Subject: Eight-legged programmable walker for our block range

Hello,

We mould plastic parts for construction kits. For children of ten and over, at home and in coding clubs, we want an eight-legged walking robot that they build from blocks and program wirelessly from a phone. It should look like an armoured spider, play simple sounds and carry a rotary cannon that spins by hand and fires nothing. We plan 30,000 kits a year.

It walks on dry indoor floors at 2.5 m a minute or more, forwards and backwards, and turns on the spot. It has to straddle the 40 mm high markers of our floor courses. At every point of its stride it must stay within 240 mm long, 170 mm wide and 170 mm high, and it may weigh 600 g at most. It runs on a rechargeable 7.4 V supply, draws about 4 W when walking and lasts 1.5 hours. It charges in place from a 5 V USB-C lead.

Its pieces must fit the blocks that clubs already own:
- hole pitch 8 mm, beams 7.4 mm wide and 7.8 mm thick
- pin holes 4.9 mm, with counterbores 6.2 mm across and 0.8 mm deep
- pins 4.8 mm; cross axles 4.8 mm across, with 1.8 mm arms

Children build it without tools, and no joint should need a push above 80 N. Our assembly room is small, so we can put together only the closed electrical units; the owner builds the rest. Our toolroom can take on 60 different moulded shapes at most for this kit.

It will be sold under EN 71-1 and EN 62115.

Please send us a proposal.

Kind regards,
Product manager, construction kits

The designer's answer:

**Design decisions**

1. **What the stride has to deliver.** 2.5 m a minute is 42 mm/s. I budget 500 g, so the robot weighs 4.9 N and each side carries about 2.45 N. The other load case is a child holding one foot while the motor stalls.

2. **One crank and one rocker per leg.** Two servos in each leg would give free foot paths. But 16 servos at only 0.1 A and 5 V draw 8 W, twice the allowance. Instead each leg hangs on a turning crank, and a rocker guides its top. The rocker's pivot lies 24 mm behind and 24 mm above the crank's axis. The rocker is 32 mm long, and the leg has 48 mm above the crank pin and 64 mm below it. All these distances are whole steps of the 8 mm grid.

3. **A throw of 7.6 mm.** Cranks stand 48 mm apart, with neighbours half a turn out of step. One pair of feet on each side therefore lands as the other lifts. A carrying foot moves 33 mm in half a turn, so the robot covers 67 mm a turn. At 48 rpm that is 53 mm/s. Neighbouring feet pass with 1.8 mm between them. Together they swing about 40 mm towards each other, so a full 8 mm throw would add 2 mm and they would touch.

4. **One motor per side, with an encoder.** Turning on the spot needs independent sides. The encoders also let the controller set the sides half a turn apart. With both sides in step, there are moments when the rearmost carrying feet stand 4 mm behind the middle. I estimate the centre of mass 2 mm ahead of it. That leaves only 6 mm before the body tips, so it would rock at speed.

5. **Motors side by side across the body.** End to end, two 52 mm motors and six 8 mm layers on each side make 200 mm, over the 170 mm limit. So they lie one behind the other and face opposite ways. The right one drives the middle pinion and the left one the front pinion. Total width is 152 mm.

6. **An 85:1 reduction.**
   - Three more 3:1 pairs of block gears would do it, but each takes 24 mm between centres. Two planetary stages with 9-tooth suns and a shared 39-tooth ring give 28.4:1 inside a 23.8 mm square case.
   - The last 3:1 is a 12-tooth pinion on 36-tooth crank gears. The pinions between the cranks make all four turn the same way.
   - At the steepest point the body rises 9.3 mm per radian of crank. That needs 2.45 N × 9.3 mm = 0.023 N m a side, or 0.027 N m at 600 g.
   - The motor gives 0.7 mN m × 85.3 × 0.57 = 0.034 N m running and 0.17 N m stalled.

7. **Gear materials alternate.** Crank gears, suns and ring are acetal; pinions and planets are PA6. No gear runs against its own material.

8. **Walls three beams thick.** Most gear axles run in three beam holes side by side, with the gear outside. If one leg jams square to its crank, the crank pin sees 0.17 N m / 7.6 mm = 22 N. The leg acts 12.9 mm and the gear mesh 4.9 mm outside the last bearing edge. The axle then sees (22 × 12.9 + 9 × 4.9) / 7.0 mm³ = about 47 MPa. Acetal yields near 60 MPa, so the controller cuts a motor that gives no count for 0.2 s. Nearer dead centre that comes too late: at 45° the force is 32 N and the stress about 65 MPa. The motor's current must be limited below its stalled 1 A; how far remains to be worked out and tested. A diagonal 7-hole beam closes a 3-4-5 triangle in each wall.

9. **Joints for hands.** Beams are ABS. Pins are acetal, with slit ends that spring and let go again. Moving joints get smooth pins with 0.1 mm of play. Gears grip their axles by 0.02 mm and click into notches.

10. **The controller is part of the chassis.** Its flat case, 122 × 40 × 16 mm, is pinned to both walls by four ears. The battery sits at the front, which brings the mass over the feet. The USB-C socket and the switch face the open rear. The motor and nose leads plug in from below and cross no moving joint. They run up to 20 mm under the gear axles, which are at least 67 mm above the floor.

11. **Cannon and armour.** Six barrels in five discs turn on one long axle in the turret's frame, without a motor; a hand spins them, and they fire nothing. The discs grip only that axle. Each barrel turns freely in 4.9 mm holes, and its sleeves and tubes between the discs keep it from sliding out, though it may rattle. The muzzles are 4.92 mm across, so the front disc holds them. Curved panels pin to the same grid.

12. **Shared shapes.** Both sides use the same motor unit. Orange, light and dark beams come from the same tools, and the axle bush also serves as barrel sleeve. That leaves 51 moulded shapes.

**Making**

- Beams: injection moulded ABS, parted in their middle plane with 0.6° of draft both ways. Holes are narrowest in the middle, and recesses between them keep the walls thin.
- Pins, axles and connectors: injection moulded acetal, with core pins for the bores.
- Crank gears, pinions, sun gears and planets: injection moulded, with pin-point gates in shallow wells away from the teeth. The ring gear and the carriers are gated at their edges.
- Cases and panels: injection moulded ABS. Motor cap and gear cover are PA6, the lamps orange polycarbonate.
- Two circuit boards: FR4, placed and reflowed; the main board's plug sockets and switch are then soldered into holes.
- Bought: two size 130 motors (6 V) with Hall encoders, a two-cell 1 Ah pack with protection board, sockets, plugs, switch, and 2.2 mm tapping screws.

**Assembly**

At the factory:
1. Press the sun onto the motor shaft, solder the lead and slide on the shell.
2. Stack cover, carriers, planets and ring on the motor cap, add the motor and drive two screws.
3. Tape the pack into the controller base, plug it in, lay in the board and screw on the lid.
4. Solder the nose lead to the sound board and close the nose module.

By the owner:
1. Build each wall, then add its motor, axles and gears with neighbouring cranks opposite.
2. Build the front bay on the controller and push it and the turret frame onto the right wall.
3. Push on the left wall, then add the floor ties and the tie axle.
4. Add cannon, armour, rockers and legs.
5. Plug in three leads from below.

For service the leads unplug from below. The pack lies behind screws.

**Check against the brief**

| Target | Verdict |
|---|---|
| 240 × 170 × 170 mm | Met: 215 × 152 × 151 mm at the extremes of the stride |
| 600 g | To be tested; estimate 500 g |
| 2.5 m a minute | Met by geometry: 3.2 m a minute at 48 rpm without slip |
| Both directions, turning on the spot | Met by two reversible drives; straightness to be tested |
| 40 mm markers | Met under the motors and gears, with 55 and 48 mm at the lowest point. The leads leave 45 mm as routed, but nothing clips them up: they need straps to the motors above; to be tested |
| 7.4 V, about 4 W | Met on estimate: 0.55 A × 7.4 V = 4.1 W; to be tested |
| 1.5 hours | Met on estimate: 7.4 Wh / 4.1 W = 1.8 h; to be tested |
| USB-C charging in place | Met: the rear socket feeds a 5 V charger on the main board |
| Phone programming, sounds | To be tested; the controller has an aerial and the nose a sounder |
| Fit with existing blocks | Met for beams, pins and axles, drawn to your sizes; missed at the crank gears' two pin holes, which lie 7.6 mm from the axis, off the 8 mm grid. They must move to 8 mm, and every second leg must end one layer nearer the wall, below the gears, and the others one layer further out, so that the feet still clear; the axles' bending then has to be worked out again. Missed too at the frames' side holes, fairings and turret panels, where one counterbore is 5.7 mm across and must be 6.2 mm |
| Push of 80 N at most | Met on estimate at gears and cannon discs, which grip only their axle: about 40 to 65 N. Six gripped barrels would add 50 N and bring a middle disc to 90 to 115 N. The tie axle and the cannon's axle each slide through two such grips at once, in the cross links and the bushes, which could take up to 2 × 65 = 130 N; those grips must be halved, then tested. The elbows' studs are 0.09 mm oversize, and beams and side walls go onto several pins at once; to be tested |
| 60 shapes | Met: 51, or 52 with the guard asked for below |
| 30,000 kits a year | Moulding suits it; cavities per mould to be worked out |
| Factory builds only electrical units | Met: motors, controller and nose; the rest pushes together without tools |
| EN 71-1, EN 62115 | To be tested; the gear row is open, so finger access needs attention. A guard over each pinion must close its two meshes from outside, above and below; its room beside the legs, and the squeeze on a finger between passing feet, have to be worked out |

Three weak spots stay open. The body rises and falls 8 mm with every step, because the feet follow an oval. The axles run dry in plain ABS holes, which will wear; a life test must show whether they need PA6 beams. The 1.8 mm between passing feet leaves little room for a loosely built leg, until the legs end in separate layers.

I have yet to draw four of the table's changes, to the cranks with their legs, the pinions' guards, the 5.7 mm counterbores and the halved grips, into the model that follows. All hold up its release, since each alters or adds a mould; so do the missing straps and current limit.

design.py (build123d, millimetres) builds the pieces and their assembly, and ends with product, the parts list, where each made piece names the folder of its shop programs. Part 1 of 3:

FILE: design.py
"""Eight-legged programmable walker, built from a studless block kit. X is forward, Y the robot's left, Z up."""
import functools
import math
from collections import defaultdict

from build123d import *


# ---------------------------------------------------------------- the block system
PITCH = 8
PLAY = 0.1  # each piece stays this far inside its grid cell
BEAM_W, BEAM_T = 7.4, 7.8
HOLE_D, CBORE_D, CBORE_H = 4.9, 6.2, 0.8  # the system's pin hole
DRAFT = 0.6
SLOPE = math.tan(math.radians(DRAFT))
RECESS_W, RECESS_RING, RECESS_H = 5.2, 7.4, 2.8  # waisted recess between two holes
BEND = 53  # of the bent beam
PIN_D, PIN_BORE, COLLAR_D, COLLAR_H = 4.8, 3.0, 6.0, 1.4  # the system's pin
LIP_D, LIP_H, LIP_ROOM, SLIT_W, SLIT_L = 5.5, 0.8, 5.7, 1.6, 6.4
GATE_FLAT = 2.6  # from the axis: a flat on a pivot pin's collar keeps the gate's scar clear of the counterbores
RIB_D, RIB_L, RIB_REACH = 0.6, 4, 2.49  # friction ribs
AXLE_D, AXLE_ARM, AXLE_GRIP = 4.8, 1.8, 0.02  # the system's cross axle, and a grip that a child's hand overcomes
DETENT_D, DETENT_W, DETENT_LAND, DETENT_RAMP, NOTCH_D = 4.7, 1, 0.5, 10, 4.6  # bumps in a cross hole click into an axle's notch
STOP_H = 0.7  # head of an axle with a stop
STUD_D, STUD_LAND, STUD_L, STUD_BORE = 4.99, 0.4, 5.6, 2.8  # pressed into an elbow by hand
BARB_H, BARB_AT, BARB_RAMP, BARB_WINDOW = 0.25, 2.8, 20, (2, 2.8)  # on a stud; it clicks into a window on the hidden side
STUB_BARB_H = 0.15  # lower on a cross stub, which is solid and goes into a stiff socket
BUSH_D, BUSH_WAIST, BUSH_FLANGE = 7.4, 6.4, 1.4
FRAME_X, FRAME_Y = 2, 3  # holes from the middle of a 5 x 7 frame to its bars

# ---------------------------------------------------------------- gears and legs
MODULE, CRANK_TEETH, PINION_TEETH, SHIFT = 1, 36, 12, 0.3
PRESSURE_ANGLE, BACKLASH = 20, 0.15  # backlash of a pair, in modules
CRANK_D, PINION_D, TOOTH_LAND = 37.4, 14.4, 3.6  # tip diameters; the teeth are bevelled down to this width
GEAR_RIM_D, GEAR_WEB, GEAR_BOSS_D = 29.2, 2, 7.8
WINDOW_D, WINDOW_AT = 6.4, 10.8
THROW = 7.6  # of the pin holes: a shade under the pitch, so that neighbouring feet pass each other; the cross holes lie on the grid
GATE_WELL_H, HUB_GATES, HUB_GATE_AT, HUB_GATE_WELL = 0.25, 4, 3.3, 2  # gears are gated in shallow wells in one face, away from the teeth
CRANKS = (-9, -3, 3, 9)  # holes along the lower rail
PINIONS = (-6, 0, 6)
PIVOT = (-3, 3)  # holes from a crank's axis to its rocker's pivot
ROCKER_HOLES, CRANK_HOLE, FOOT_HOLE = 4, 6, 14  # holes between the rocker's pins; holes down from a leg's top joint
CRANK_ANGLE = -3  # of the front cranks; each neighbour stands half a turn on
GEAR_LAYER, LEG_LAYER = 7, 8
WHEEL_D, WHEEL_RIM = 19, 1.6

# ---------------------------------------------------------------- armour and trim
SKIN, SKIN_FLAT, SKIN_DROP = 1.4, 2, 23.7  # panels curve out and down from a flat top, as a quarter ellipse
SKIN_TOP, SKIN_FOOT = BEAM_W / 2, -19.8
FLANK_OUT, TURRET_OUT = 9.7, 18
FLANK_L, FLANK_CORNER, FLANK_GROUP, FLANK_WINDOW = 87.8, 4, 24, 6.6
FLANK_SPINE, FLANK_POCKET = 4.4, 4.8  # depth of the spine under its holes, height of its pockets
FAIRING_OUTLINE = [(-12.5, 5), (6, 5), (14.5, -0.5), (17.5, -9), (25, -16.5), (22, SKIN_FOOT), (4, SKIN_FOOT), (-7, -17), (-12.5, -9)]
FAIRING_REAR, FAIRING_FRONT, FAIRING_BOSS, SOCKET_L = -11.9, 6.4, 7.1, 7.2
TURRET_HOLES, TURRET_REAR = 6, -6
TURRET_EDGE = [(47.6, 4.5), (30, -6), (20, SKIN_FOOT)]  # the swept front edge
TURRET_LAND = [(44, -2), (41, -8), (35, -14)]  # the same edge from above, squared off where it would run out to a feather
TURRET_NOTCH = [(10, SKIN_FOOT), (4, -10), (TURRET_REAR + 0.3, -8.5)]  # clears the exhaust
TURRET_PORTS = [(15, -9.5), (TURRET_REAR + 0.5, -3.5)]
ELBOW_LEG, ELBOW_R, ELBOW_SOCKET, ELBOW_POCKET = 12, 8, 5.8, (3.2, 2.6)
RIM_HALF, RIM_SEAM, RIM_FLUTE_L, RIM_FLUTE_AT = 20, 12, 6, 1.9
EYE_D, LAMP_SHOULDER, EXHAUST_SHOULDER = 7.2, 6, 12  # an eye's shank, and the distances from its hole to its stud
LAMP_D, LAMP_WAIST, LAMP_L, LAMP_CONE, LAMP_FLOOR = 7.6, 5.8, 12, 6, -10
LAMP_SWIVEL, EXHAUST_DROOP = 15, 20  # the lamps point outward and this far back, the exhausts back and this far down

# ---------------------------------------------------------------- cannon
CANNON_Z, CANNON_ROLL, BARRELS = 8, 10, 6
SPINDLE_END, SPINDLE_BUSHES = -11.5, (-10, -6)  # holes along the cannon
DISC_D, DISC_T, DISC_GROOVE = 23.8, 3.9, (1.6, 0.8)
DISCS = (-30, 2, 26, 38, 46)  # mm along the cannon
TUBE_L = 20
MUZZLE_COLLAR, MUZZLE_L, MUZZLE_BORE = (6.4, 4), 8, 3

# ---------------------------------------------------------------- gear motor
MOTOR_W, MOTOR_CORNER, MOTOR_L, MOTOR_WALL = 23.8, 3, 52, 1.3
COVER_T, COVER_BORE, LEAD_IN = 1, 7.8, 0.3
RING_FRONT, RING_TEETH_AT, RING_FLOOR, RING_BACK = -BEAM_T - COVER_T, -10.5, -18.4, -19.8  # along the axis from the motor's face
FINE_MODULE, SUN_TEETH, PLANET_TEETH, RING_TEETH, FINE_SHIFT = 0.5, 9, 15, 39, 0.35
SUN_D, PLANET_D, RING_TIP_D, RING_ROOT_D = 5.6, 8.15, 18.8, 20.5
PLANETS, PLANET_T, PLANET_PIN, PLANET_BORE = 3, 3, 2.9, 3.1
SUN_GATE_AT, PLANET_GATE_AT, FINE_GATE_WELL = 1.3, 2.6, 0.9
PLANET_AT = FINE_MODULE * (SUN_TEETH + PLANET_TEETH) / 2
STAGE = 1 + RING_TEETH / SUN_TEETH
CARRIER_D, CARRIER_T, END_PLAY = 16.4, 1.3, 0.15
OUTPUT_FACE = RING_FRONT - END_PLAY - CARRIER_T  # where each carrier's pins begin
CARRIER_FACE = OUTPUT_FACE - PLANET_T - 2 * END_PLAY - CARRIER_T
SUN_FACE = CARRIER_FACE - END_PLAY
JOURNAL_D, JOURNAL_BORE = 7.4, 7.6
MOTOR_SCREW_AT, MOTOR_SCREW_SEAT, RING_HOLE = 8.7, -6, 2.65
SHELL_PEG, CAP_PEG = (2.3, 4), (2.55, 4)  # centre the shell, the cap and the cover on the ring
CAN_D, CAN_FLATS, CAN_L, CAN_CAP, CAN_TABS, CAN_BOSS = 20.1, 15.1, 25, 5, 3, (6.1, 1.6)  # size 130 motor
TAB_AT, SHAFT_D, SHAFT_L, SHAFT_FLAT, SUN_GRIP = 6.6, 2, 9, 0.5, 0.03
ENCODER, ENCODER_AT, MAGNET, MAGNET_GAP, HALL_SENSOR = (18, 9.6, 1), -26.5, (9, 2), 0.5, (1.3, 2.9, 1.1)  # behind the motor's end cap
CAN_RIBS, CAN_END_PLAY = 7, 0.2
MOTOR_LEAD_D, MOTOR_LEAD_BEND, MOTOR_CORES = 3.2, 10, 6
NOSE_LEAD_D, NOSE_LEAD_BEND, CORE_D, CORE_BEND, CORE_PITCH = 2.2, 7, 0.8, 2.5, 0.9
LEAD_NOTCH, NOTCH_FLANGE = 4.4, 0.7  # in the shell's rim, for the grommet of the motor's lead
GROMMET_D, GROMMET_NECK, GROMMET_GROOVE, GROMMET_BARB, GROMMET_TAIL = 4.6, 3.4, 1.5, 0.9, 2.5
DRIVEN = {-1: (0, 3), 1: (6, 4)}  # the pinion that each side's motor turns, and the layer of its cap

# ---------------------------------------------------------------- controller
SCREW_D, SCREW_HEAD, PILOT_D, PILOT_L, CLEAR_D, HEAD_ROOM = 2.2, (4.2, 1.8), 1.75, 5.6, 2.4, 4.5
HUB_REAR_EAR, HUB_FRONT_EAR, HUB_SCREW_EAR = -5, 8, 6  # holes along the walls at which its pairs of ears stand, in layer 3
HUB_L, HUB_W, HUB_H, HUB_SPLIT, HUB_CORNER, HUB_WALL, HUB_EDGE = 121.8, 39.6, 15.8, 8.2, 4, 1.6, 1.2
HUB_X = HUB_FRONT_EAR + (BEAM_T - HUB_L) / (2 * PITCH)  # its middle, in holes
BOSS_D, SPIGOT_D, SPIGOT_H, POST_D, POST_FLOOR = 6.4, 4.4, 0.8, 6.8, 2.4
BOARD_L, BOARD_W, BOARD_T, BOARD_CORNER, BOARD_HOLE = 62, 35.4, 1.6, 2, 4.6
BOARD_X = (BOARD_L - HUB_L) / 2 + HUB_WALL + 0.5  # the board lies at the rear, so that its aerial stands clear of the battery
BOARD_SCREWS = [(-27, 13.5), (-21.5, -13.5), (27, 13.5), (27, -13.5)]
BATTERY, BATTERY_WIRE, TAPE = (52, 34, 10), 1.4, (46, 30, 0.5)  # two 503450 cells, one on the other
BATTERY_X = 32.5  # at the front, where it brings the robot's weight over the middle of its feet
PORT_PITCH, PORT_DRILL, PORT_DEPTH, PLUG_PROUD, PLUG_TIGHT = 2, 0.75, 4.85, 2, 0.04  # PH series
PORT_T, PORT_H, PORT_BACK = 4.5, 6, 1.7  # top entry
SIDE_PORT_T, SIDE_PORT_MOUTH, SIDE_PORT_BACK = 4.8, 6.25, 1.35  # side entry
PLUG_GRIP, PORT_Y, PORT_ROOM = 10, 7.3, 0.4
PORTS = {"nose": (3, -26), "right motor": (6, -14), "left motor": (6, 1)}  # ways and x; they face down through the base's floor
BATTERY_WAYS, BATTERY_PORT, BATTERY_LOOP = 3, (28.5, 6, 90), 6.3  # under the board, facing rearward
USB_SHELL, USB_MOUTH, USB_X, USB_PLUG = (8.94, 3.26, 6.8), (8.34, 2.56), -27.9, (12.6, 7)  # USB-C receptacle, and room for its plug
SWITCH, SWITCH_AT, SWITCH_LEVER, SWITCH_TRAVEL, SWITCH_LEG = (8.6, 4.5, 4.4), (-28.4, -11.3), (2, 4, 1.5), 2, 4.1
STATUS_LAMP, STATUS_D = (15.4, 0.3), 2.5

# ---------------------------------------------------------------- nose module; its Z points forward from the middle hole of its lug
NOSE_ROWS = [(-3.9, 40, -4.1, -27.2), (1, 39.8, -4.6, -25.8), (6, 39.6, -5.9, -23.4), (11, 39.4, -8, -20.5)]  # z, width, top, bottom
NOSE_WALL, NOSE_CORNER, NOSE_BACK = 1.5, 1.8, -9
NOSE_MID = -14.6
NOSE_SCREWS = [(-13, NOSE_MID), (13, NOSE_MID)]
NOSE_BOARD, NOSE_LEAD, CORE_WAY = (35, 15, 1.2), (2, NOSE_MID - 6), (3.6, 2.4)  # the lead's cores pass a notch in the board
WIRE_HOLES, WIRE_PITCH, WIRE_DRILL, WIRE_RISE = (-7.5, -5.5), 3.6, 0.6, 3
NOSE_STEP, NOSE_PANEL, NOSE_PANEL_RIM = -6.4, 0.5, 1.3  # floor of the step before the lug; depth and rim of the side panels
VENTS, VENT_PITCH, VENT_H, VENT_L, VENT_AT = 4, 2.7, 1.6, 5.2, 6.6

UP = (Align.CENTER, Align.CENTER, Align.MIN)
DOWN = (Align.CENTER, Align.CENTER, Align.MAX)


# ================================================================ shared features
def turned(*profile):
    """A solid of revolution about Z from (radius, z) points."""
    with BuildPart() as body:
        with BuildSketch(Plane.XZ):
            Polygon(*profile, align=None)
        revolve(axis=Axis.Z)
    return body.part


def core_pin(d, length):
    """A drafted hole, d across at its mouth on z = 0, that runs down."""
    return turned((0, 0), (d / 2, 0), (d / 2 - SLOPE * length, -length), (0, -length))


@functools.cache
def pin_hole(beyond=PLAY):
    """The pin hole with both counterbores, narrowest in its middle."""
    seat, mouth = BEAM_T / 2 - CBORE_H, BEAM_T / 2 + beyond
    half = [(HOLE_D / 2 + SLOPE * seat, seat), (CBORE_D / 2, seat), (CBORE_D / 2 + SLOPE * (mouth - seat), mouth), (0, mouth)]
    return turned(*[(r, -z) for r, z in half[::-1]], (HOLE_D / 2, 0), *half)


@functools.cache
def side_hole():
    """A pin hole that one slide forms from +Z; the room for the pin's lip is a relief of its own."""
    seat, mouth = BEAM_T / 2 - CBORE_H, BEAM_T / 2
    return turned((0, -seat - PLAY), (HOLE_D / 2, -seat - PLAY), (HOLE_D / 2 + 2 * SLOPE * seat, seat),
                  (CBORE_D / 2, seat), (CBORE_D / 2 + 0.01, mouth), (0, mouth))


@functools.cache
def lip_relief():  # the far counterbore of a side hole, run out toward -Y so that the core draws
    with BuildPart() as relief:
        with BuildSketch(Plane.XY.offset(CBORE_H - BEAM_T / 2).rotated((-DRAFT, 0, 0))):
            Circle(LIP_ROOM / 2)
            Trapezoid(LIP_ROOM + 2 * SLOPE * PITCH, PITCH, 90 - DRAFT, align=(Align.CENTER, Align.MAX))
        extrude(amount=-CBORE_H - 0.2)
    return relief.part


def cross(d=AXLE_D, arm=AXLE_ARM):
    with BuildSketch() as section:
        Rectangle(d + 1, arm)
        Rectangle(arm, d + 1)
        Circle(d / 2, mode=Mode.INTERSECT)
    return section.sketch


def cross_socket(depth):
    """A drafted cross hole from z = 0, where it grips an axle's arms, up to its mouth."""
    grow = 2 * SLOPE * depth
    with BuildPart() as hole:
        loft([cross(HOLE_D, AXLE_ARM - AXLE_GRIP), Pos(0, 0, depth) * cross(HOLE_D + grow, AXLE_ARM - AXLE_GRIP + grow)], ruled=True)
    return hole.part


@functools.cache
def cross_hole(length=BEAM_T):
    with BuildPart() as hole:
        add(cross_socket(length / 2))
        mirror(about=Plane.XY)
    return hole.part


def ramp_run(rise, angle=DETENT_RAMP):
    return rise / math.tan(math.radians(angle))


@functools.cache
def detent():
    """Two ramped bumps about z = 0, in opposite arms of a cross hole."""
    r, land, rise = DETENT_D / 2, DETENT_LAND / 2, 0.2
    with BuildPart() as bumps:
        with BuildSketch(Plane.XZ):
            with PolarLocations(0, 2):
                Polygon((r, -land), (r + rise, -land - ramp_run(rise)), (r + rise, land + ramp_run(rise)), (r, land), align=None)
        extrude(amount=DETENT_W / 2, both=True)
    return bumps.part


def barb(height=BARB_H):
    """A ramped barb about z = 0, on the -X side of what goes into a pin hole."""
    tip, land, rise = HOLE_D / 2 + height, DETENT_LAND / 2, 2 * height
    foot = land + ramp_run(rise, BARB_RAMP)
    with BuildPart() as wedge:
        with BuildSketch(Plane.XZ):
            Polygon((-tip, land), (-tip, -land), (rise - tip, -foot), (rise - tip, foot), align=None)
        extrude(amount=DETENT_W / 2, both=True)
    return wedge.part


@functools.cache
def axle_seat(length=BEAM_T):
    """A cross hole with a detent in its middle."""
    return cross_hole(length) - detent()


def cross_bar(z0, z1, *seats):
    """A length of cross axle with chamfered ends, notched at each seat."""
    r, nose, land = AXLE_D / 2, 0.5, DETENT_LAND / 2 + PLAY
    mouth = land + ramp_run(r - NOTCH_D / 2)
    notches = [corner for z in sorted(seats) for corner in ((r, z - mouth), (NOTCH_D / 2, z - land), (NOTCH_D / 2, z + land), (r, z + mouth))]
    with BuildPart() as bar:
        with BuildSketch(Plane.XY.offset(z0)):
            Rectangle(AXLE_D + 1, AXLE_ARM)
            Rectangle(AXLE_ARM, AXLE_D + 1)
        extrude(amount=z1 - z0)
        add(turned((0, z0), (r - nose, z0), (r, z0 + nose), *notches, (r, z1 - nose), (r - nose, z1), (0, z1)), mode=Mode.INTERSECT)
    return bar.part


def drafted(sketch, below, above):
    """A sketch on the parting plane, drawn out both ways with draft."""
    with BuildPart() as body:
        extrude(sketch, amount=above, taper=DRAFT)
        extrude(sketch, amount=-below, taper=DRAFT)
    return body.part


def rounded_box(length, width, corner, height):
    """A drafted box that narrows from z = 0 toward height, which may be negative."""
    less = SLOPE * abs(height)
    with BuildPart() as box:
        with BuildSketch():
            RectangleRounded(length, width, corner)
        with BuildSketch(Plane.XY.offset(height)):
            RectangleRounded(length - 2 * less, width - 2 * less, corner - less)
        loft(ruled=True)
    return box.part


def post(d, height):
    """A drafted post, d across at its free end on z = 0, that widens toward height."""
    return turned((0, 0), (d / 2, 0), (d / 2 + SLOPE * abs(height), height), (0, height))


def lead_in(d):
    """The chamfer of a hole, d across, that runs down from z = 0."""
    return turned((0, 0), (d / 2 + LEAD_IN, 0), (d / 2 - PLAY, -LEAD_IN - PLAY), (0, -LEAD_IN - PLAY))


def gate_well(d):
    """A dimple under z = 0 that keeps a gate's scar below the face."""
    return turned((0, 0), (d / 2, 0), (d / 2 - PLAY, -GATE_WELL_H), (0, -GATE_WELL_H))


def toothed(teeth, module, shift, tip_d, root_d=None, thin=BACKLASH / 2):
    """Outline of an involute gear with a tooth on +X."""
    alpha, pitch_r = math.radians(PRESSURE_ANGLE), module * teeth / 2
    base_r, root_r = pitch_r * math.cos(alpha), root_d / 2 if root_d else pitch_r - module * (1.25 - shift)
    half = (math.pi / 2 + 2 * shift * math.tan(alpha) - thin) / teeth + math.tan(alpha) - alpha

    def flank(r, side):
        roll = math.acos(min(base_r / r, 1))
        angle = side * (half - math.tan(roll) + roll)
        return r * math.cos(angle), r * math.sin(angle)

    start = max(base_r, root_r)
    radii = (start, 0.55 * start + 0.45 * tip_d / 2, tip_d / 2)
    with BuildSketch() as tooth:
        with BuildLine():
            for side in (-1, 1):
                ThreePointArc(*[flank(r, side) for r in radii])
            Polyline(flank(start, -1), (0, 0), flank(start, 1))
            Line(flank(tip_d / 2, -1), flank(tip_d / 2, 1))
        make_face()
    with BuildSketch() as outline:
        Circle(root_r + 0.002)
        with PolarLocations(0, teeth):
            add(tooth.sketch)
    return outline.sketch


# ================================================================ beams and frames
def row(count):
    return [(k * PITCH, 0) for k in range(count)]


def cranked(count, angle, more):
    """A row of holes that goes on from its last one at an angle."""
    way = math.radians(angle)
    return row(count) + [((count - 1 + k * math.cos(way)) * PITCH, k * PITCH * math.sin(way)) for k in range(1, more + 1)]


ANGLE_2X4, ANGLE_3X5, BENT_4X4 = cranked(4, 90, 1), cranked(5, -90, 2), cranked(4, -BEND, 3)


def between(a, b):
    return Location(((a[0] + b[0]) / 2, (a[1] + b[1]) / 2), math.degrees(math.atan2(b[1] - a[1], b[0] - a[0])))


@functools.cache
def recesses():
    """The waisted recess between two holes, in both faces."""
    with BuildPart() as recess:
        with BuildSketch(Plane.XY.offset(BEAM_T / 2)):
            Rectangle(PITCH / 2, RECESS_W)
            with GridLocations(PITCH, 0, 2, 1):
                Circle(RECESS_RING / 2, mode=Mode.SUBTRACT)
        extrude(amount=-RECESS_H, taper=DRAFT)
        mirror(about=Plane.XY)
    return recess.part


def beam(holes, corner=None, cross_end=False):
    """A beam through the holes, which run along Z; corner is the hole at which it turns."""
    ends = [holes[0], holes[corner], holes[-1]] if corner else [holes[0], holes[-1]]
    with BuildPart() as part:
        with BuildSketch() as outline:
            for a, b in zip(ends, ends[1:]):
                with Locations(between(a, b)):
                    SlotCenterToCenter(math.dist(a, b), BEAM_W)
        add(drafted(outline.sketch, BEAM_T / 2, BEAM_T / 2))
        with Locations(*holes[:len(holes) - cross_end]):
            add(pin_hole(), mode=Mode.SUBTRACT)
        if cross_end:
            with Locations(Location(holes[-1], between(*holes[-2:]).orientation.Z)):
                add(axle_seat(), mode=Mode.SUBTRACT)
        with Locations(*[between(a, b) for a, b in zip(holes, holes[1:])]):
            add(recesses(), mode=Mode.SUBTRACT)
    return part.part


def make_beam_3():
    return beam(row(3))


def make_beam_5():
    return beam(row(5))


def make_beam_7():
    return beam(row(7))


def make_beam_9():
    return beam(row(9))


def make_beam_11():
    return beam(row(11))


def make_beam_15():
    return beam(row(15))


def make_cross_link():
    return beam(row(2), cross_end=True)


def make_angle_2x4():
    return beam(ANGLE_2X4, corner=3)


def make_angle_3x5():
    return beam(ANGLE_3X5, corner=4)


def make_bent_beam():
    return beam(BENT_4X4, corner=3, cross_end=True)


FRAME_UPRIGHT_HOLES = [(x * FRAME_X * PITCH, y * PITCH) for x in (-1, 1) for y in (-3, -1, 1, 3)]
FRAME_SIDE_HOLES = {  # by the way in which each bar's holes face
    way: [Plane((x * PITCH, y * PITCH, 0), x_dir=(-way[1], way[0], 0), z_dir=way).location for x, y in places]
    for s in (-1, 1)
    for way, places in (((s, 0, 0), [(s * FRAME_X, y) for y in (-2, 0, 2)]), ((0, s, 0), [(x, s * FRAME_Y) for x in (-1, 0, 1)]))
}


def frame_window():
    with BuildPart() as window:
        with Locations((0, 0, -BEAM_T / 2)):
            add(rounded_box(2 * FRAME_X * PITCH - BEAM_T + 0.1, 2 * FRAME_Y * PITCH - BEAM_T + 0.1, 0.8, BEAM_T))
        with Locations(*sum(FRAME_SIDE_HOLES.values(), [])):
            add(lip_relief())
    return window.part


def make_frame():
    with BuildPart() as frame:
        with BuildSketch() as outline:
            RectangleRounded(2 * FRAME_X * PITCH + BEAM_T, 2 * FRAME_Y * PITCH + BEAM_T, BEAM_T / 2)
        add(drafted(outline.sketch, BEAM_T / 2, BEAM_T / 2))
        add(frame_window(), mode=Mode.SUBTRACT)
        with Locations(*FRAME_UPRIGHT_HOLES):
            add(pin_hole(), mode=Mode.SUBTRACT)
        with Locations(*sum(FRAME_SIDE_HOLES.values(), [])):
            add(side_hole(), mode=Mode.SUBTRACT)
    return frame.part


# ================================================================ pins, axles and connectors
def pin_bore(layers):
    """The bore of a pin's end, from the collar's middle up."""
    length = layers * PITCH
    return turned((0, 0), (PIN_BORE / 2, 0), (PIN_BORE / 2 + SLOPE * length, length), (0, length))


@functools.cache
def pin_end(layers, ribs):
    """Half the collar on z = 0, and an end that passes so many beams and is slit only inside the last. Its lip is ramped both ways, so that it lets go again."""
    r, tip, ramp = PIN_D / 2, layers * PITCH - 1.5 * PLAY, (LIP_D - PIN_D) / 2
    lip = tip - LIP_H
    with BuildPart() as end:
        add(turned((0, 0), (COLLAR_D / 2, 0), (COLLAR_D / 2, COLLAR_H / 2), (r, COLLAR_H / 2),
                   (r, lip), (LIP_D / 2, lip + ramp), (LIP_D / 2, lip + ramp + 0.05), (r, tip), (0, tip)))
        if ribs:
            with Locations(*[(s * (RIB_REACH - RIB_D / 2), 0, (k + 0.5) * PITCH) for s in (-1, 1) for k in range(layers)]):
                Cylinder(RIB_D / 2, RIB_L)
        add(pin_bore(layers), mode=Mode.SUBTRACT)
        with BuildSketch(Plane.XZ):
            with Locations((0, tip)):
                SlotOverall(2 * SLIT_L, SLIT_W, rotation=90)
        extrude(amount=PIN_D, both=True, mode=Mode.SUBTRACT)
        with BuildSketch(Plane.XY.offset(lip - LIP_H)):  # the lip is oval, and round when squeezed
            Circle(COLLAR_D)
            SlotOverall(LIP_D + 0.02, PIN_D + 0.02, mode=Mode.SUBTRACT)
        extrude(amount=tip, mode=Mode.SUBTRACT)
    return end.part


def pin(layers, ribs):
    with BuildPart() as part:
        add(pin_end(layers, ribs))
        add(pin_end(1, ribs), rotation=(180, 0, 0))
    return part.part


def make_pin():
    return pin(1, ribs=True)


def make_long_pin():
    return pin(2, ribs=True)


def make_pivot_pin():
    with BuildPart() as part:
        add(pin(1, ribs=False))
        with Locations((GATE_FLAT, 0, 0)):
            Box(COLLAR_D, COLLAR_D, 2 * COLLAR_H, align=(Align.MIN, Align.CENTER, Align.CENTER), mode=Mode.SUBTRACT)
    return part.part


def make_axle_pin():
    with BuildPart() as part:
        add(pin_end(1, False))
        add(cross_bar(PLAY - PITCH, 0.5, -PITCH / 2))
        with Locations((0, 0, -PLAY)):
            Cylinder(COLLAR_D / 2, COLLAR_H / 2 + PLAY, align=UP)
    return part.part


def axle(layers, seats):
    """seats: in holes from its first end."""
    with BuildPart() as part:
        add(cross_bar(2 * PLAY, layers * PITCH - 2 * PLAY, *[seat * PITCH for seat in seats]))
    return part.part


def make_axle_4():
    return axle(4, (0.5, 3.5))


def make_axle_5():
    return axle(5, (0.5, 4.5))


def make_axle_9():
    return axle(9, (1, 1.5, 7.5, 8))


def make_axle_18():
    return axle(18, [x - SPINDLE_END for x in (*SPINDLE_BUSHES, *(disc / PITCH for disc in DISCS))])


def make_stop_axle():
    with BuildPart() as part:
        add(cross_bar(2 * PLAY, 4 * PITCH - 2 * PLAY, 3.5 * PITCH))
        with Locations((0, 0, PLAY)):
            Cylinder(COLLAR_D / 2, STOP_H, align=UP)
    return part.part


def make_bush():
    half = [(BUSH_WAIST / 2, BEAM_T / 2 - BUSH_FLANGE - 0.5), (BUSH_D / 2, BEAM_T / 2 - BUSH_FLANGE), (BUSH_D / 2, BEAM_T / 2), (0, BEAM_T / 2)]
    with BuildPart() as bush:
        add(turned(*[(r, -z) for r, z in half[::-1]], *half))
        add(axle_seat(), mode=Mode.SUBTRACT)
    return bush.part


def eye():
    """One hole's length of beam, its hole along Y."""
    with BuildPart() as ring:
        with BuildSketch(Plane.XZ) as outline:
            Circle(BEAM_W / 2)
        add(drafted(outline.sketch, BEAM_T / 2, BEAM_T / 2))
    return ring.part


def connector(*turns):
    """An eye with a pin at each of these angles about its hole, counted from +Z toward +X."""
    with BuildPart() as part:
        add(eye())
        with Locations(*[Rot(0, turn, 0) for turn in turns]):
            Cylinder(COLLAR_D / 2, PITCH / 2, align=UP)
            with Locations((0, 0, PITCH / 2)):
                add(pin_end(1, True))
        add(pin_hole(), rotation=(90, 0, 0), mode=Mode.SUBTRACT)
    return part.part


def make_pin_connector():
    return connector(0)


def make_t_connector():  # its middle pin ends in the cross beam
    return connector(0, 90, 180)


def stud(turn=0):
    """A stud from z = 0 up, with a lead-in, and a barb turned so far from -X. Only a short land at its root is tight in the hole."""
    r, land = PIN_D / 2, STUD_D / 2
    root = (land, 0), (land, STUD_LAND), (r, STUD_LAND + ramp_run(land - r))
    return turned((0, 0), *root, (r, STUD_L - 0.4), (r - 0.3, STUD_L), (0, STUD_L)) + Location((0, 0, BARB_AT), turn) * barb()


def stud_bore(shoulder, floor):
    """Cores a stud on a shoulder at that height, down to floor."""
    return Pos(0, 0, shoulder + STUD_L) * core_pin(STUD_BORE, shoulder + STUD_L - floor)


def eye_stud(shoulder, turn=0):
    with BuildPart() as part:
        add(eye())
        Cylinder(EYE_D / 2, shoulder, align=UP)
        with Locations((0, 0, shoulder)):
            add(stud(turn))
        add(stud_bore(shoulder, PITCH / 2), mode=Mode.SUBTRACT)
        add(pin_hole(), rotation=(90, 0, 0), mode=Mode.SUBTRACT)
    return part.part


def make_lamp_eye():
    return eye_stud(LAMP_SHOULDER)


def make_exhaust_eye():
    return eye_stud(EXHAUST_SHOULDER, 90)


# ================================================================ gears and wheel
def bevelled_gear(teeth, shift, tip_d):
    r, bevel = tip_d / 2 + 0.1, (BEAM_T - TOOTH_LAND) / 2
    half = [(r, TOOTH_LAND / 2), (r - bevel - 0.5, BEAM_T / 2), (0, BEAM_T / 2)]
    with BuildPart() as gear:
        extrude(toothed(teeth, MODULE, shift, tip_d), amount=BEAM_T / 2, both=True)
        add(turned(*[(x, -z) for x, z in half[::-1]], *half), mode=Mode.INTERSECT)
        add(axle_seat(), mode=Mode.SUBTRACT)
        with Locations((0, 0, BEAM_T / 2)), PolarLocations(HUB_GATE_AT, HUB_GATES, start_angle=45):
            add(gate_well(HUB_GATE_WELL), mode=Mode.SUBTRACT)
    return gear.part


def make_crank_gear():
    with BuildPart() as gear:
        add(bevelled_gear(CRANK_TEETH, -SHIFT, CRANK_D))
        with BuildSketch() as dish:
            Circle(GEAR_RIM_D / 2)
            SlotCenterToCenter(2 * THROW, GEAR_BOSS_D, mode=Mode.SUBTRACT)
            SlotCenterToCenter(2 * PITCH, GEAR_BOSS_D, rotation=90, mode=Mode.SUBTRACT)
        for side in (-1, 1):
            extrude(Pos(0, 0, side * GEAR_WEB / 2) * dish.sketch, amount=side * BEAM_T, mode=Mode.SUBTRACT)
        with PolarLocations(WINDOW_AT, 4, start_angle=45):
            Cylinder(WINDOW_D / 2, BEAM_T, mode=Mode.SUBTRACT)
        with PolarLocations(THROW, 2):
            add(pin_hole(), mode=Mode.SUBTRACT)
        with PolarLocations(PITCH, 2, start_angle=90):
            add(cross_hole(), mode=Mode.SUBTRACT)
    return gear.part


def make_pinion():
    return bevelled_gear(PINION_TEETH, SHIFT, PINION_D)


def make_tail_wheel():
    r, inner, face = WHEEL_D / 2, WHEEL_D / 2 - WHEEL_RIM, BEAM_T / 2
    half = [(r - 0.1, face - 0.5), (r - 0.5, face), (inner, face), (inner - 0.3, 1), (BEAM_W / 2 + 0.3, 1), (BEAM_W / 2, face), (0, face)]
    with BuildPart() as wheel:
        add(turned(*[(x, -z) for x, z in half[::-1]], (r, 0), *half))
        add(pin_hole(), mode=Mode.SUBTRACT)
    return wheel.part


# ================================================================ armour, drawn for the right side: -Y is outward
def skin_fill(out, inset=0):
    """All that lies under a panel's curve, or under a curve inset from it, as a long prism along X."""
    with BuildPart() as fill:
        with BuildSketch(Plane.YZ):
            with Locations((-SKIN_FLAT, SKIN_TOP - SKIN_DROP)):
                Ellipse(out - inset, SKIN_DROP - inset)
                Rectangle(2 * out, 2 * SKIN_DROP, align=(Align.MAX, Align.MIN), mode=Mode.INTERSECT)
        extrude(amount=FLANK_L, both=True)
    return fill.part


def skin(out):
    return skin_fill(out) - skin_fill(out, SKIN)


PANEL_PARTING = Plane.XZ.offset(SKIN_FLAT)
OUTWARD = Rot(90, 0, 0)  # turns a feature's Z to -Y
FLANK_HOLES = [s * FLANK_GROUP + k * PITCH for s in (-1, 1) for k in (-1, 0, 1)]
FLANK_LOW_HOLES = [(s * FLANK_GROUP, -PITCH, -2 * PITCH) for s in (-1, 1)]


def flank_outline():
    with BuildSketch(PANEL_PARTING) as outline:
        with Locations((0, SKIN_FOOT)):
            Rectangle(FLANK_L, 2 * SKIN_DROP, align=(Align.CENTER, Align.MIN))
        fillet(outline.vertices().group_by(Axis.Y)[0], FLANK_CORNER)
    return drafted(outline.sketch, PITCH, 2 * PITCH)


def flank_windows():
    with BuildPart() as windows:
        with BuildSketch(Plane.XZ.offset(2 * PITCH)):
            with GridLocations(2 * FLANK_GROUP, 0, 2, 1):
                SlotCenterToCenter(2 * PITCH, FLANK_WINDOW + 0.4)
        extrude(amount=BEAM_T / 2 - 2 * PITCH, taper=1)
    return windows.part


def under_skin(out):
    """Where a boss may stand: inboard of a panel's flat top, or under the middle of its wall."""
    with BuildPart() as room:
        add(skin_fill(out, SKIN / 2))
        with Locations((0, -SKIN_FLAT, 0)):
            Box(2 * FLANK_L, PITCH, 2 * SKIN_DROP, align=(Align.CENTER, Align.MIN, Align.CENTER))
    return room.part


def make_flank_panel():
    lean = SLOPE * (BEAM_T / 2 + SKIN_FLAT)
    with BuildPart() as panel:
        with BuildSketch(Plane.YZ):  # the spine
            Polygon((-SKIN_FLAT, SKIN_TOP), (-2 * PITCH, SKIN_TOP), (-2 * PITCH, -FLANK_SPINE - 2 * lean),
                    (BEAM_T / 2, 2 * lean - FLANK_SPINE), (BEAM_T / 2, SKIN_TOP - lean), align=None)
        extrude(amount=FLANK_L, both=True)
        with Locations(*[(x, y + BEAM_T / 2, z) for x, y, z in FLANK_LOW_HOLES]):
            add(OUTWARD * post(BEAM_W - 0.4, PITCH))
        add(under_skin(FLANK_OUT), mode=Mode.INTERSECT)
        add(skin(FLANK_OUT))
        add(flank_outline(), mode=Mode.INTERSECT)
        add(flank_windows(), mode=Mode.SUBTRACT)
        with Locations(*[(x, 0, 0) for x in FLANK_HOLES], *FLANK_LOW_HOLES):
            add(OUTWARD * pin_hole(), mode=Mode.SUBTRACT)
        with BuildSketch(Plane.XZ.offset(-BEAM_T / 2)):  # pockets core the spine from inside
            with Locations((0, -0.6)):
                RectangleRounded(3 * PITCH - 2, FLANK_POCKET, 0.8)
                with GridLocations(10 * PITCH - 1, 0, 2, 1):
                    RectangleRounded(PITCH - 3, FLANK_POCKET, 0.8)
        extrude(amount=BEAM_T - 0.4, taper=DRAFT, mode=Mode.SUBTRACT)
    return panel.part


def fairing_outline():
    with BuildPart() as prism:
        with BuildSketch(PANEL_PARTING) as outline:
            Polygon(*FAIRING_OUTLINE[::-1], align=None)
            fillet(outline.vertices().filter_by(lambda v: v.X > 0), 1.5)
            fillet(outline.vertices().filter_by(lambda v: v.X < 0 and v.Y < 0), 10)
        extrude(amount=2 * PITCH, taper=DRAFT)
    return prism.part


def fairing_hole():
    """A pin hole whose outer counterbore only takes the pin's lip, and runs out through the skin."""
    seat, r = BEAM_T / 2 - CBORE_H, HOLE_D / 2 + SLOPE * (BEAM_T / 2 - CBORE_H)
    inner = [(0, -BEAM_T / 2), (CBORE_D / 2, -BEAM_T / 2), (CBORE_D / 2, -seat), (r, -seat)]
    return OUTWARD * turned(*inner, (HOLE_D / 2, 0), (r, seat), (LIP_ROOM / 2, seat), (LIP_ROOM / 2 + SLOPE * PITCH, seat + PITCH), (0, seat + PITCH))


def fairing_socket():
    """Takes the turret panel's cross stub."""
    return Pos(FAIRING_REAR + SOCKET_L, 0, 0) * Rot(0, -90, 0) * cross_socket(SOCKET_L)


def make_right_fairing():
    with BuildPart() as fairing:
        with BuildSketch(Plane.XZ.offset(PITCH + 1)):  # the boss along its top
            with Locations((FAIRING_FRONT, 0)):
                RectangleRounded(3 * PITCH, FAIRING_BOSS + 0.2, 1.5, align=(Align.MAX, Align.CENTER))
        extrude(amount=-PITCH - 1 - FAIRING_BOSS / 2, taper=DRAFT)
        fillet(fairing.faces().sort_by(Axis.Y)[-1].edges(), 1.2)
        with Locations(Pos(0, BEAM_T / 2, 0) * OUTWARD):
            add(post(BEAM_W - 0.1, BEAM_T / 2 + SKIN_FLAT - 0.3))
        add(under_skin(FLANK_OUT), mode=Mode.INTERSECT)
        add(skin(FLANK_OUT) & fairing_outline())
        split(bisect_by=Plane.YZ.offset(FAIRING_REAR))
        add(fairing_hole(), mode=Mode.SUBTRACT)
        add(fairing_socket(), mode=Mode.SUBTRACT)
        with Locations((FAIRING_REAR + BARB_AT, BEAM_T / 2, 0)):
            Box(BARB_WINDOW[0], BEAM_T / 2, DETENT_W + 0.4, mode=Mode.SUBTRACT)
    return fairing.part


def make_left_fairing():
    with BuildPart() as fairing:
        add(make_right_fairing())
        mirror(about=Plane.XZ, mode=Mode.REPLACE)
    return fairing.part


TURRET_SPINE = (TURRET_HOLES - 0.5) * PITCH - PLAY  # where the spine ends and its cross stub begins
TURRET_PLACES = [Plane((k * PITCH, 0, 0), x_dir=(-1, 0, 0), z_dir=(0, 1, 0)).location for k in range(TURRET_HOLES)]


def turret_ports():
    return [Pos(x, -3 * PITCH, z) * OUTWARD * core_pin(HOLE_D + 0.6, 2 * PITCH) for x, z in TURRET_PORTS]


def make_right_turret_panel():
    back, lean = CBORE_H - BEAM_T / 2, SLOPE * BEAM_W
    with BuildPart() as panel:
        with BuildSketch(Plane.XZ):
            with BuildLine():
                edge = ThreePointArc(*TURRET_EDGE)
                Polyline(edge @ 1, *TURRET_NOTCH, (TURRET_REAR, TURRET_EDGE[0][1]), edge @ 0)
            make_face()
        extrude(amount=3 * PITCH)
        add(skin(TURRET_OUT), mode=Mode.INTERSECT)
        with BuildSketch(Plane.XY):
            with BuildLine():
                land = ThreePointArc(*TURRET_LAND)
                Polyline(land @ 1, land @ 1 + (PITCH, 0), land @ 0 + (PITCH, 0), land @ 0)
            make_face()
        extrude(amount=PITCH, both=True, mode=Mode.SUBTRACT)
        with BuildSketch(Plane.YZ.offset(-BEAM_T / 2)):  # the spine
            Polygon((back, -SKIN_TOP), (BEAM_T / 2, -SKIN_TOP), (BEAM_T / 2, SKIN_TOP),
                    (-SKIN_FLAT, SKIN_TOP), (back - lean, SKIN_TOP - SKIN / 2), align=None)
        spine = extrude(amount=TURRET_SPINE + BEAM_T / 2, mode=Mode.PRIVATE)
        add(split(spine, Plane.YZ.offset(lean / 2 - BEAM_T / 2).rotated((0, -DRAFT, 0)), mode=Mode.PRIVATE))
        for way in (-1, 1):
            split(bisect_by=Plane.YZ.offset(TURRET_SPINE).rotated((0, way * DRAFT, 0)), keep=Keep.BOTTOM)
        with Locations(*TURRET_PLACES):
            add(side_hole(), mode=Mode.SUBTRACT)
            add(lip_relief(), mode=Mode.SUBTRACT)
        add(turret_ports(), mode=Mode.SUBTRACT)
        add(Rot(0, 90, 0) * cross_bar(TURRET_SPINE - 0.6, TURRET_SPINE + SOCKET_L))
        add(Plane((TURRET_SPINE + 2 * PLAY + BARB_AT, 0, 0), x_dir=(0, -1, 0), z_dir=(1, 0, 0)) * barb(STUB_BARB_H))
    return panel.part


def make_left_turret_panel():
    with BuildPart() as panel:
        add(make_right_turret_panel())
        mirror(about=Plane.XZ, mode=Mode.REPLACE)
    return panel.part


# ================================================================ rim, lamps and cannon
ELBOW_MOUTHS = [Plane((ELBOW_LEG, 0, 0), z_dir=(1, 0, 0)).location, Plane((0, ELBOW_LEG, 0), z_dir=(0, 1, 0)).location]


def elbow_pocket():  # cores the bend from its hidden side
    middle = ELBOW_R * (1 - math.sqrt(0.5))
    with BuildPart() as pocket:
        with Locations(Location((middle, middle, -BEAM_W / 2 - 0.1), -45)):
            add(rounded_box(ELBOW_POCKET[0] + 1.6, ELBOW_POCKET[1], 1, BEAM_W - 1.4))
    return pocket.part


def make_elbow():
    with BuildPart() as elbow:
        with BuildLine() as path:
            FilletPolyline((ELBOW_LEG, 0), (0, 0), (0, ELBOW_LEG), radius=ELBOW_R)
        with BuildSketch(Plane.YZ.offset(ELBOW_LEG)):
            Circle(BEAM_W / 2)
        sweep(path=path.wire())
        with Locations(*ELBOW_MOUTHS):
            Cylinder(HOLE_D / 2, ELBOW_SOCKET, align=DOWN, mode=Mode.SUBTRACT)
        with PolarLocations(ELBOW_LEG - BARB_AT, 2, angular_range=180):
            Box(*BARB_WINDOW, BEAM_W, align=DOWN, mode=Mode.SUBTRACT)
        add(elbow_pocket(), mode=Mode.SUBTRACT)
    return elbow.part


def make_rim_bar():
    r = EYE_D / 2
    with BuildPart() as bar:
        add(turned((0, 0), (r, 0), (r, RIM_SEAM - 0.3), (r - 0.25, RIM_SEAM), (r, RIM_SEAM + 0.3), (r, RIM_HALF), (0, RIM_HALF)))
        with Locations((0, 0, RIM_HALF)):
            add(stud())
        add(stud_bore(RIM_HALF, PITCH / 2), mode=Mode.SUBTRACT)
        with PolarLocations(0, 4), Locations((RIM_FLUTE_AT, RIM_FLUTE_AT, PITCH)):
            Box(r, r, RIM_FLUTE_L, align=(Align.MIN, Align.MIN, Align.CENTER), mode=Mode.SUBTRACT)
        mirror(about=Plane.XY)
        add(eye())
        add(pin_hole(), rotation=(90, 0, 0), mode=Mode.SUBTRACT)
    return bar.part


def make_lamp():
    """A cone and a round cap, behind the stud that plugs into an elbow."""
    r, waist = LAMP_D / 2, LAMP_WAIST / 2
    with BuildPart() as lamp:
        add(turned((0, 0), (r - 0.1, 0), (r - 0.1, -1.5), (waist, -LAMP_CONE), (r, -LAMP_CONE - 0.8), (r, -LAMP_L), (0, -LAMP_L)))
        fillet(lamp.edges().group_by(Axis.Z)[0], 2.6)
        add(stud())
        add(stud_bore(0, LAMP_FLOOR), mode=Mode.SUBTRACT)
    return lamp.part


def disc_holes():
    r, face = HOLE_D / 2, DISC_T / 2
    mouth = r + SLOPE * face
    hole = turned((0, -face), (mouth, -face), (r, 0), (mouth, face), (0, face))  # clears a barrel, so that a disc grips only the axle
    with BuildPart() as holes:
        add(axle_seat(DISC_T))
        with PolarLocations(PITCH, BARRELS):
            add(hole)
    return holes.part


def make_barrel_disc():
    r, face, (wide, deep) = DISC_D / 2, DISC_T / 2, DISC_GROOVE
    with BuildPart() as disc:
        add(turned((0, -face), (r, -face), (r, -wide / 2), (r - deep, -wide / 5), (r - deep, wide / 5), (r, wide / 2), (r, face), (0, face)))
        add(disc_holes(), mode=Mode.SUBTRACT)
    return disc.part


def make_barrel_tube():
    with BuildPart() as tube:
        with BuildSketch() as outline:
            Circle(BEAM_W / 2)
        add(drafted(outline.sketch, TUBE_L / 2, TUBE_L / 2))
        add(cross_hole(TUBE_L), mode=Mode.SUBTRACT)
    return tube.part


def muzzle_bore():
    return Location((0, 0, -MUZZLE_COLLAR[1]), (180, 0, 0)) * core_pin(MUZZLE_BORE, MUZZLE_COLLAR[1] + MUZZLE_L)


def make_muzzle():
    """Goes through the front disc from behind, which grips it; its collar spaces the last two discs."""
    (collar_d, collar_h), r = MUZZLE_COLLAR, (HOLE_D + AXLE_GRIP) / 2
    with BuildPart() as muzzle:
        add(turned((0, -collar_h), (collar_d / 2 - SLOPE * collar_h, -collar_h), (collar_d / 2, 0),
                   (r, 0), (r, DISC_T), (r - 0.06, MUZZLE_L), (0, MUZZLE_L)))
        add(muzzle_bore(), mode=Mode.SUBTRACT)
    return muzzle.part


# ================================================================ gear motor: its face on z = 0, its body below
MOTOR_SCREWS = [(s * MOTOR_SCREW_AT, s * MOTOR_SCREW_AT) for s in (-1, 1)]
MOTOR_PEGS = [(s * MOTOR_SCREW_AT, -s * MOTOR_SCREW_AT) for s in (-1, 1)]
MOTOR_HOLES = [(PITCH, 0), (-PITCH, 0), (0, PITCH), (0, -PITCH)]


def make_motor_cap():
    with BuildPart() as cap:
        with BuildSketch(Plane.XY.offset(-BEAM_T / 2)) as outline:
            RectangleRounded(MOTOR_W, MOTOR_W, MOTOR_CORNER)
        add(drafted(outline.sketch, BEAM_T / 2, BEAM_T / 2))
        with Locations((0, 0, -BEAM_T / 2)):
            add(post(JOURNAL_BORE, BEAM_T) + post(JOURNAL_BORE, -BEAM_T), mode=Mode.SUBTRACT)
            with Locations(*MOTOR_HOLES):
                add(pin_hole(), mode=Mode.SUBTRACT)
        add(cap_pockets(), mode=Mode.SUBTRACT)
        with Locations(*MOTOR_SCREWS):
            Cylinder(CLEAR_D / 2, 2 * BEAM_T, mode=Mode.SUBTRACT)
        with Locations(*[(x, y, -BEAM_T) for x, y in MOTOR_PEGS]):
            Cone(CAP_PEG[0] / 2 - 0.1, CAP_PEG[0] / 2, CAP_PEG[1], align=DOWN)
    return cap.part


def cap_pockets():
    """Four pockets core the corners; two of them hold the screws' heads."""
    with BuildPart() as pockets:
        with BuildSketch():
            with PolarLocations(MOTOR_SCREW_AT * math.sqrt(2) - 2.5, 4, start_angle=45):
                SlotCenterToCenter(5, HEAD_ROOM)
        extrude(amount=MOTOR_SCREW_SEAT, taper=DRAFT)
    return pockets.part


def make_gear_cover():
    """Shuts the gear case behind the cap's pin holes, and is the output carrier's thrust face."""
    with BuildPart() as cover:
        with BuildSketch(Plane.XY.offset(RING_FRONT)):
            RectangleRounded(MOTOR_W, MOTOR_W, MOTOR_CORNER)
            Circle(COVER_BORE / 2, mode=Mode.SUBTRACT)
            with Locations(*MOTOR_SCREWS, *MOTOR_PEGS):
                Circle(RING_HOLE / 2, mode=Mode.SUBTRACT)
        extrude(amount=COVER_T)
        with Locations(Location((0, 0, RING_FRONT), (180, 0, 0))):
            add(lead_in(COVER_BORE), mode=Mode.SUBTRACT)
    return cover.part


def boss_lead_in():
    return Location((0, 0, RING_BACK), (180, 0, 0)) * lead_in(CAN_BOSS[0] + PLAY)


def make_ring_gear():
    gaps = toothed(RING_TEETH, FINE_MODULE, -FINE_SHIFT, RING_ROOT_D, RING_TIP_D, thin=-BACKLASH / 2)
    with BuildPart() as ring:
        with Locations((0, 0, RING_FRONT)):
            add(rounded_box(MOTOR_W, MOTOR_W, MOTOR_CORNER, RING_BACK - RING_FRONT))
            Cone(RING_ROOT_D / 2 + 0.05, RING_ROOT_D / 2 + 0.2, RING_FRONT - RING_TEETH_AT, align=DOWN, mode=Mode.SUBTRACT)
            with Locations(*MOTOR_SCREWS, *MOTOR_PEGS):
                add(core_pin(RING_HOLE, RING_FRONT - RING_BACK), mode=Mode.SUBTRACT)
        extrude(Pos(0, 0, RING_FLOOR) * gaps, amount=RING_TEETH_AT - RING_FLOOR, mode=Mode.SUBTRACT)
        with Locations((0, 0, RING_TEETH_AT)):  # bevels the ends of the teeth
            Cone(RING_TIP_D / 2 - PLAY, RING_ROOT_D / 2 - PLAY, LEAD_IN, align=DOWN, mode=Mode.SUBTRACT)
        Cylinder((CAN_BOSS[0] + PLAY) / 2, 2 * MOTOR_L, mode=Mode.SUBTRACT)  # centres the motor
        add(boss_lead_in(), mode=Mode.SUBTRACT)
    return ring.part


def can_outline(less=0):
    with BuildSketch() as outline:
        Circle((CAN_D - less) / 2)
        Rectangle(CAN_D + 1, CAN_FLATS - less, mode=Mode.INTERSECT)
    return outline.sketch

def motor_room():
    """The inside of the shell: corner posts, ribs on the can's flats and stops behind its end cap."""
    depth, wide = MOTOR_L + RING_BACK - MOTOR_WALL, MOTOR_W - 2 * MOTOR_WALL
    with BuildPart() as room:
        with BuildSketch(Plane.XY.offset(RING_BACK)):
            Rectangle(wide, wide)
            with GridLocations(wide, wide, 2, 2):
                RectangleRounded(7.8, 7.8, 2, mode=Mode.SUBTRACT)
            with GridLocations(CAN_RIBS, wide, 2, 2):
                Rectangle(1, wide - CAN_FLATS - 0.6, mode=Mode.SUBTRACT)
        extrude(amount=-depth, taper=DRAFT - 0.05)
        with Locations((0, 0, RING_BACK - depth)), GridLocations(CAN_RIBS, CAN_FLATS - 1, 2, 2):
            add(rounded_box(1.2, 4, 0.3, depth - CAN_L - CAN_END_PLAY), mode=Mode.SUBTRACT)
    return room.part


LEAD_EXIT = Plane((0, MOTOR_W / 2, RING_BACK - LEAD_NOTCH / 2), x_dir=(1, 0, 0), z_dir=(0, 1, 0)).location


def lead_notch():
    """Open at the shell's rim, so that the lead is soldered to the motor before the shell goes over both."""
    return Pos(0, MOTOR_W / 2, RING_BACK) * rounded_box(LEAD_NOTCH, 4 * MOTOR_WALL, 0.3, -LEAD_NOTCH)


def make_motor_grommet():
    """Moulded onto a motor's lead. It slides into the shell's notch, where the ring gear shuts it in; the wall's outside lies on z = 0."""
    wall, flush = MOTOR_WALL + PLAY, (Align.CENTER, Align.MIN)
    with BuildPart() as grommet:
        with Locations((0, 0, -wall)):
            Box(LEAD_NOTCH - PLAY, LEAD_NOTCH, wall, align=UP)
        with BuildSketch(Plane.XY, Plane.XY.offset(-wall - NOTCH_FLANGE)):
            with Locations((0, -LEAD_NOTCH / 2)):
                RectangleRounded(LEAD_NOTCH + 2 * NOTCH_FLANGE, LEAD_NOTCH + NOTCH_FLANGE, 0.4, align=flush)
        extrude(amount=NOTCH_FLANGE)
        Cone(LEAD_NOTCH / 2 - PLAY, MOTOR_LEAD_D / 2 + 0.3, GROMMET_TAIL, align=UP)
        Cylinder(MOTOR_LEAD_D / 2, 2 * GROMMET_TAIL, mode=Mode.SUBTRACT)
    return grommet.part


def make_motor_shell():
    with BuildPart() as shell:
        with Locations((0, 0, RING_BACK)):
            add(rounded_box(MOTOR_W, MOTOR_W, MOTOR_CORNER, -MOTOR_L - RING_BACK))
            with Locations(*MOTOR_SCREWS):
                add(core_pin(PILOT_D, PITCH), mode=Mode.SUBTRACT)
            with Locations(*MOTOR_PEGS):
                Cone(SHELL_PEG[0] / 2, SHELL_PEG[0] / 2 - 0.1, SHELL_PEG[1], align=UP)
        add(motor_room(), mode=Mode.SUBTRACT)
        add(lead_notch(), mode=Mode.SUBTRACT)
    return shell.part


def carrier_plate(face):
    with BuildPart() as plate:
        with Locations((0, 0, face)):
            Cylinder(CARRIER_D / 2, CARRIER_T, align=UP)
            with PolarLocations(PLANET_AT, PLANETS):
                Cylinder(PLANET_PIN / 2, PLANET_T, align=DOWN)
        chamfer(plate.edges().group_by(Axis.Z)[0], LEAD_IN)
    return plate.part


def fine_gear(teeth, shift, tip_d, width):
    """A gear from z = 0 down, its teeth bevelled at both ends so that they find their mesh."""
    r, bevel = tip_d / 2 + PLAY, 2 * LEAD_IN
    with BuildPart() as gear:
        extrude(toothed(teeth, FINE_MODULE, shift, tip_d), amount=-width)
        add(turned((0, 0), (r - bevel, 0), (r, -LEAD_IN), (r, LEAD_IN - width), (r - bevel, -width), (0, -width)), mode=Mode.INTERSECT)
    return gear.part


def make_output_carrier():
    """Its cross socket is one beam deep: the axle stops on the floor, where the socket grips it."""
    with BuildPart() as output:
        add(carrier_plate(OUTPUT_FACE))
        with Locations((0, 0, -PLAY)):
            add(post(JOURNAL_D - 0.1, OUTPUT_FACE + CARRIER_T + PLAY))
        chamfer(output.edges().group_by(Axis.Z)[-1], LEAD_IN)
        with Locations((0, 0, -BEAM_T)):
            add(cross_socket(BEAM_T), mode=Mode.SUBTRACT)
        with Locations((0, 0, -BEAM_T / 2)):
            add(detent())
    return output.part


def make_sun_carrier():
    """The first stage's carrier with the second stage's sun; it runs on the end of the motor's shaft."""
    with BuildPart() as carrier:
        add(carrier_plate(CARRIER_FACE))
        with Locations((0, 0, OUTPUT_FACE - END_PLAY)):
            add(fine_gear(SUN_TEETH, FINE_SHIFT, SUN_D, PLANET_T + CARRIER_T / 2))
        Cylinder(SHAFT_D / 2 + PLAY, 2 * MOTOR_L, mode=Mode.SUBTRACT)
        with Locations((0, 0, CARRIER_FACE)):
            add(lead_in(SHAFT_D + 2 * PLAY), rotation=(180, 0, 0), mode=Mode.SUBTRACT)
    return carrier.part


def make_sun_gear():
    """The flat in its bore drives it, and stops on the shoulder of the shaft's flat."""
    with BuildPart() as bore:
        Cylinder((SHAFT_D - SUN_GRIP) / 2, PLANET_T, align=DOWN)
        with Locations((0, 0, -PLANET_T)):
            add(lead_in(SHAFT_D - SUN_GRIP), rotation=(180, 0, 0))
        split(bisect_by=Plane.YZ.offset(SHAFT_D / 2 - SHAFT_FLAT), keep=Keep.BOTTOM)
    with BuildPart() as sun:
        add(fine_gear(SUN_TEETH, FINE_SHIFT, SUN_D, PLANET_T))
        add(bore.part, mode=Mode.SUBTRACT)
        with Locations((SUN_GATE_AT, 0, 0)):
            add(gate_well(FINE_GATE_WELL), mode=Mode.SUBTRACT)
    return sun.part


def make_planet_gear():
    with BuildPart() as planet:
        add(fine_gear(PLANET_TEETH, -FINE_SHIFT, PLANET_D, PLANET_T))
        Cylinder(PLANET_BORE / 2, 2 * PLANET_T, mode=Mode.SUBTRACT)
        with Locations((0, 0, 0), Location((0, 0, -PLANET_T), (180, 0, 0))):
            add(lead_in(PLANET_BORE), mode=Mode.SUBTRACT)
        with PolarLocations(PLANET_GATE_AT, PLANETS):
            add(gate_well(FINE_GATE_WELL), mode=Mode.SUBTRACT)
    return planet.part


def make_motor_can():
    """The motor's case, with the encoder's board and its two Hall sensors on the tabs."""
    with BuildPart() as can:
        extrude(can_outline(), amount=CAN_CAP - CAN_L)
        fillet(can.faces().sort_by(Axis.Z)[-1].edges(), 0.9)
        extrude(Pos(0, 0, CAN_CAP - CAN_L) * can_outline(1), amount=-CAN_CAP)
        Cylinder(CAN_BOSS[0] / 2, CAN_BOSS[1], align=UP)
        with Locations((0, 0, -CAN_L)):
            Cylinder(CAN_BOSS[0] / 2, -CAN_L - ENCODER_AT, align=DOWN)
            with GridLocations(2 * TAB_AT, 0, 2, 1):
                Box(0.4, 2, CAN_TABS, align=DOWN)
        with Locations((0, 0, ENCODER_AT)):
            Box(*ENCODER, align=DOWN)
        with Locations((MAGNET[0] / 2 + HALL_SENSOR[0] - PLAY, 0, ENCODER_AT - ENCODER[2])), GridLocations(0, ENCODER[1] / 2, 1, 2):
            Box(*HALL_SENSOR, align=DOWN)
        Cylinder(SHAFT_D / 2 + 0.02, 2 * MOTOR_L, mode=Mode.SUBTRACT)
    return can.part


def make_motor_shaft():
    """With a flat for the sun, and the encoder's magnet on its rear end."""
    magnet_at = ENCODER_AT - ENCODER[2] - MAGNET_GAP
    with BuildPart() as shaft:
        with Locations((0, 0, SHAFT_L)):
            Cylinder(SHAFT_D / 2, SHAFT_L - magnet_at, align=DOWN)
        chamfer(shaft.edges().group_by(Axis.Z)[-1], LEAD_IN)
        with Locations((SHAFT_D - SHAFT_FLAT, 0, SUN_FACE - PLANET_T - RING_BACK)):
            Box(SHAFT_D, SHAFT_D, SHAFT_L, align=UP, mode=Mode.SUBTRACT)
        with Locations((0, 0, magnet_at)):
            Cylinder(MAGNET[0] / 2, MAGNET[1], align=DOWN)
    return shaft.part


def tapping_screw(length):
    head_r, head_h = SCREW_HEAD[0] / 2, SCREW_HEAD[1]
    with BuildPart() as screw:
        add(turned((0, -length), (0.2, -length), (SCREW_D / 2, 0.8 * SCREW_D - length), (SCREW_D / 2, 0),
                   (head_r, 0), (head_r, 1), (1.4, head_h), (0, head_h)))
        with Locations((0, 0, head_h)), PolarLocations(0, 2, angular_range=180):
            Box(2.2, 0.5, 1, align=DOWN, mode=Mode.SUBTRACT)
    return screw.part


def make_short_screw():
    return tapping_screw(6.5)


def make_long_screw():
    return tapping_screw(19)


# ================================================================ controller: the base's underside on z = 0; lid and board about the split
EAR_Y = FRAME_Y * PITCH
HUB_HOLES = [((ear - HUB_X) * PITCH, s * EAR_Y, BEAM_T / 2) for ear in (HUB_REAR_EAR, HUB_FRONT_EAR) for s in (-1, 1)]
SCREW_EAR_X = (HUB_SCREW_EAR - HUB_X) * PITCH
BOARD_POSTS = [(BOARD_X + x, y) for x, y in BOARD_SCREWS]
HUB_SCREWS = BOARD_POSTS + [(SCREW_EAR_X, s * EAR_Y) for s in (-1, 1)]


def on_board(x, y, turn=0):
    """Where a part stands on the board's top; a mouth or lever faces its own -Y."""
    return Location((x, y, 0), turn)


def under_board(x, y, turn=0):
    return Location((x, y, -BOARD_T), turn) * Rot(180, 0, 0)


def port_width(ways):
    return (ways - 1) * PORT_PITCH + 3.9
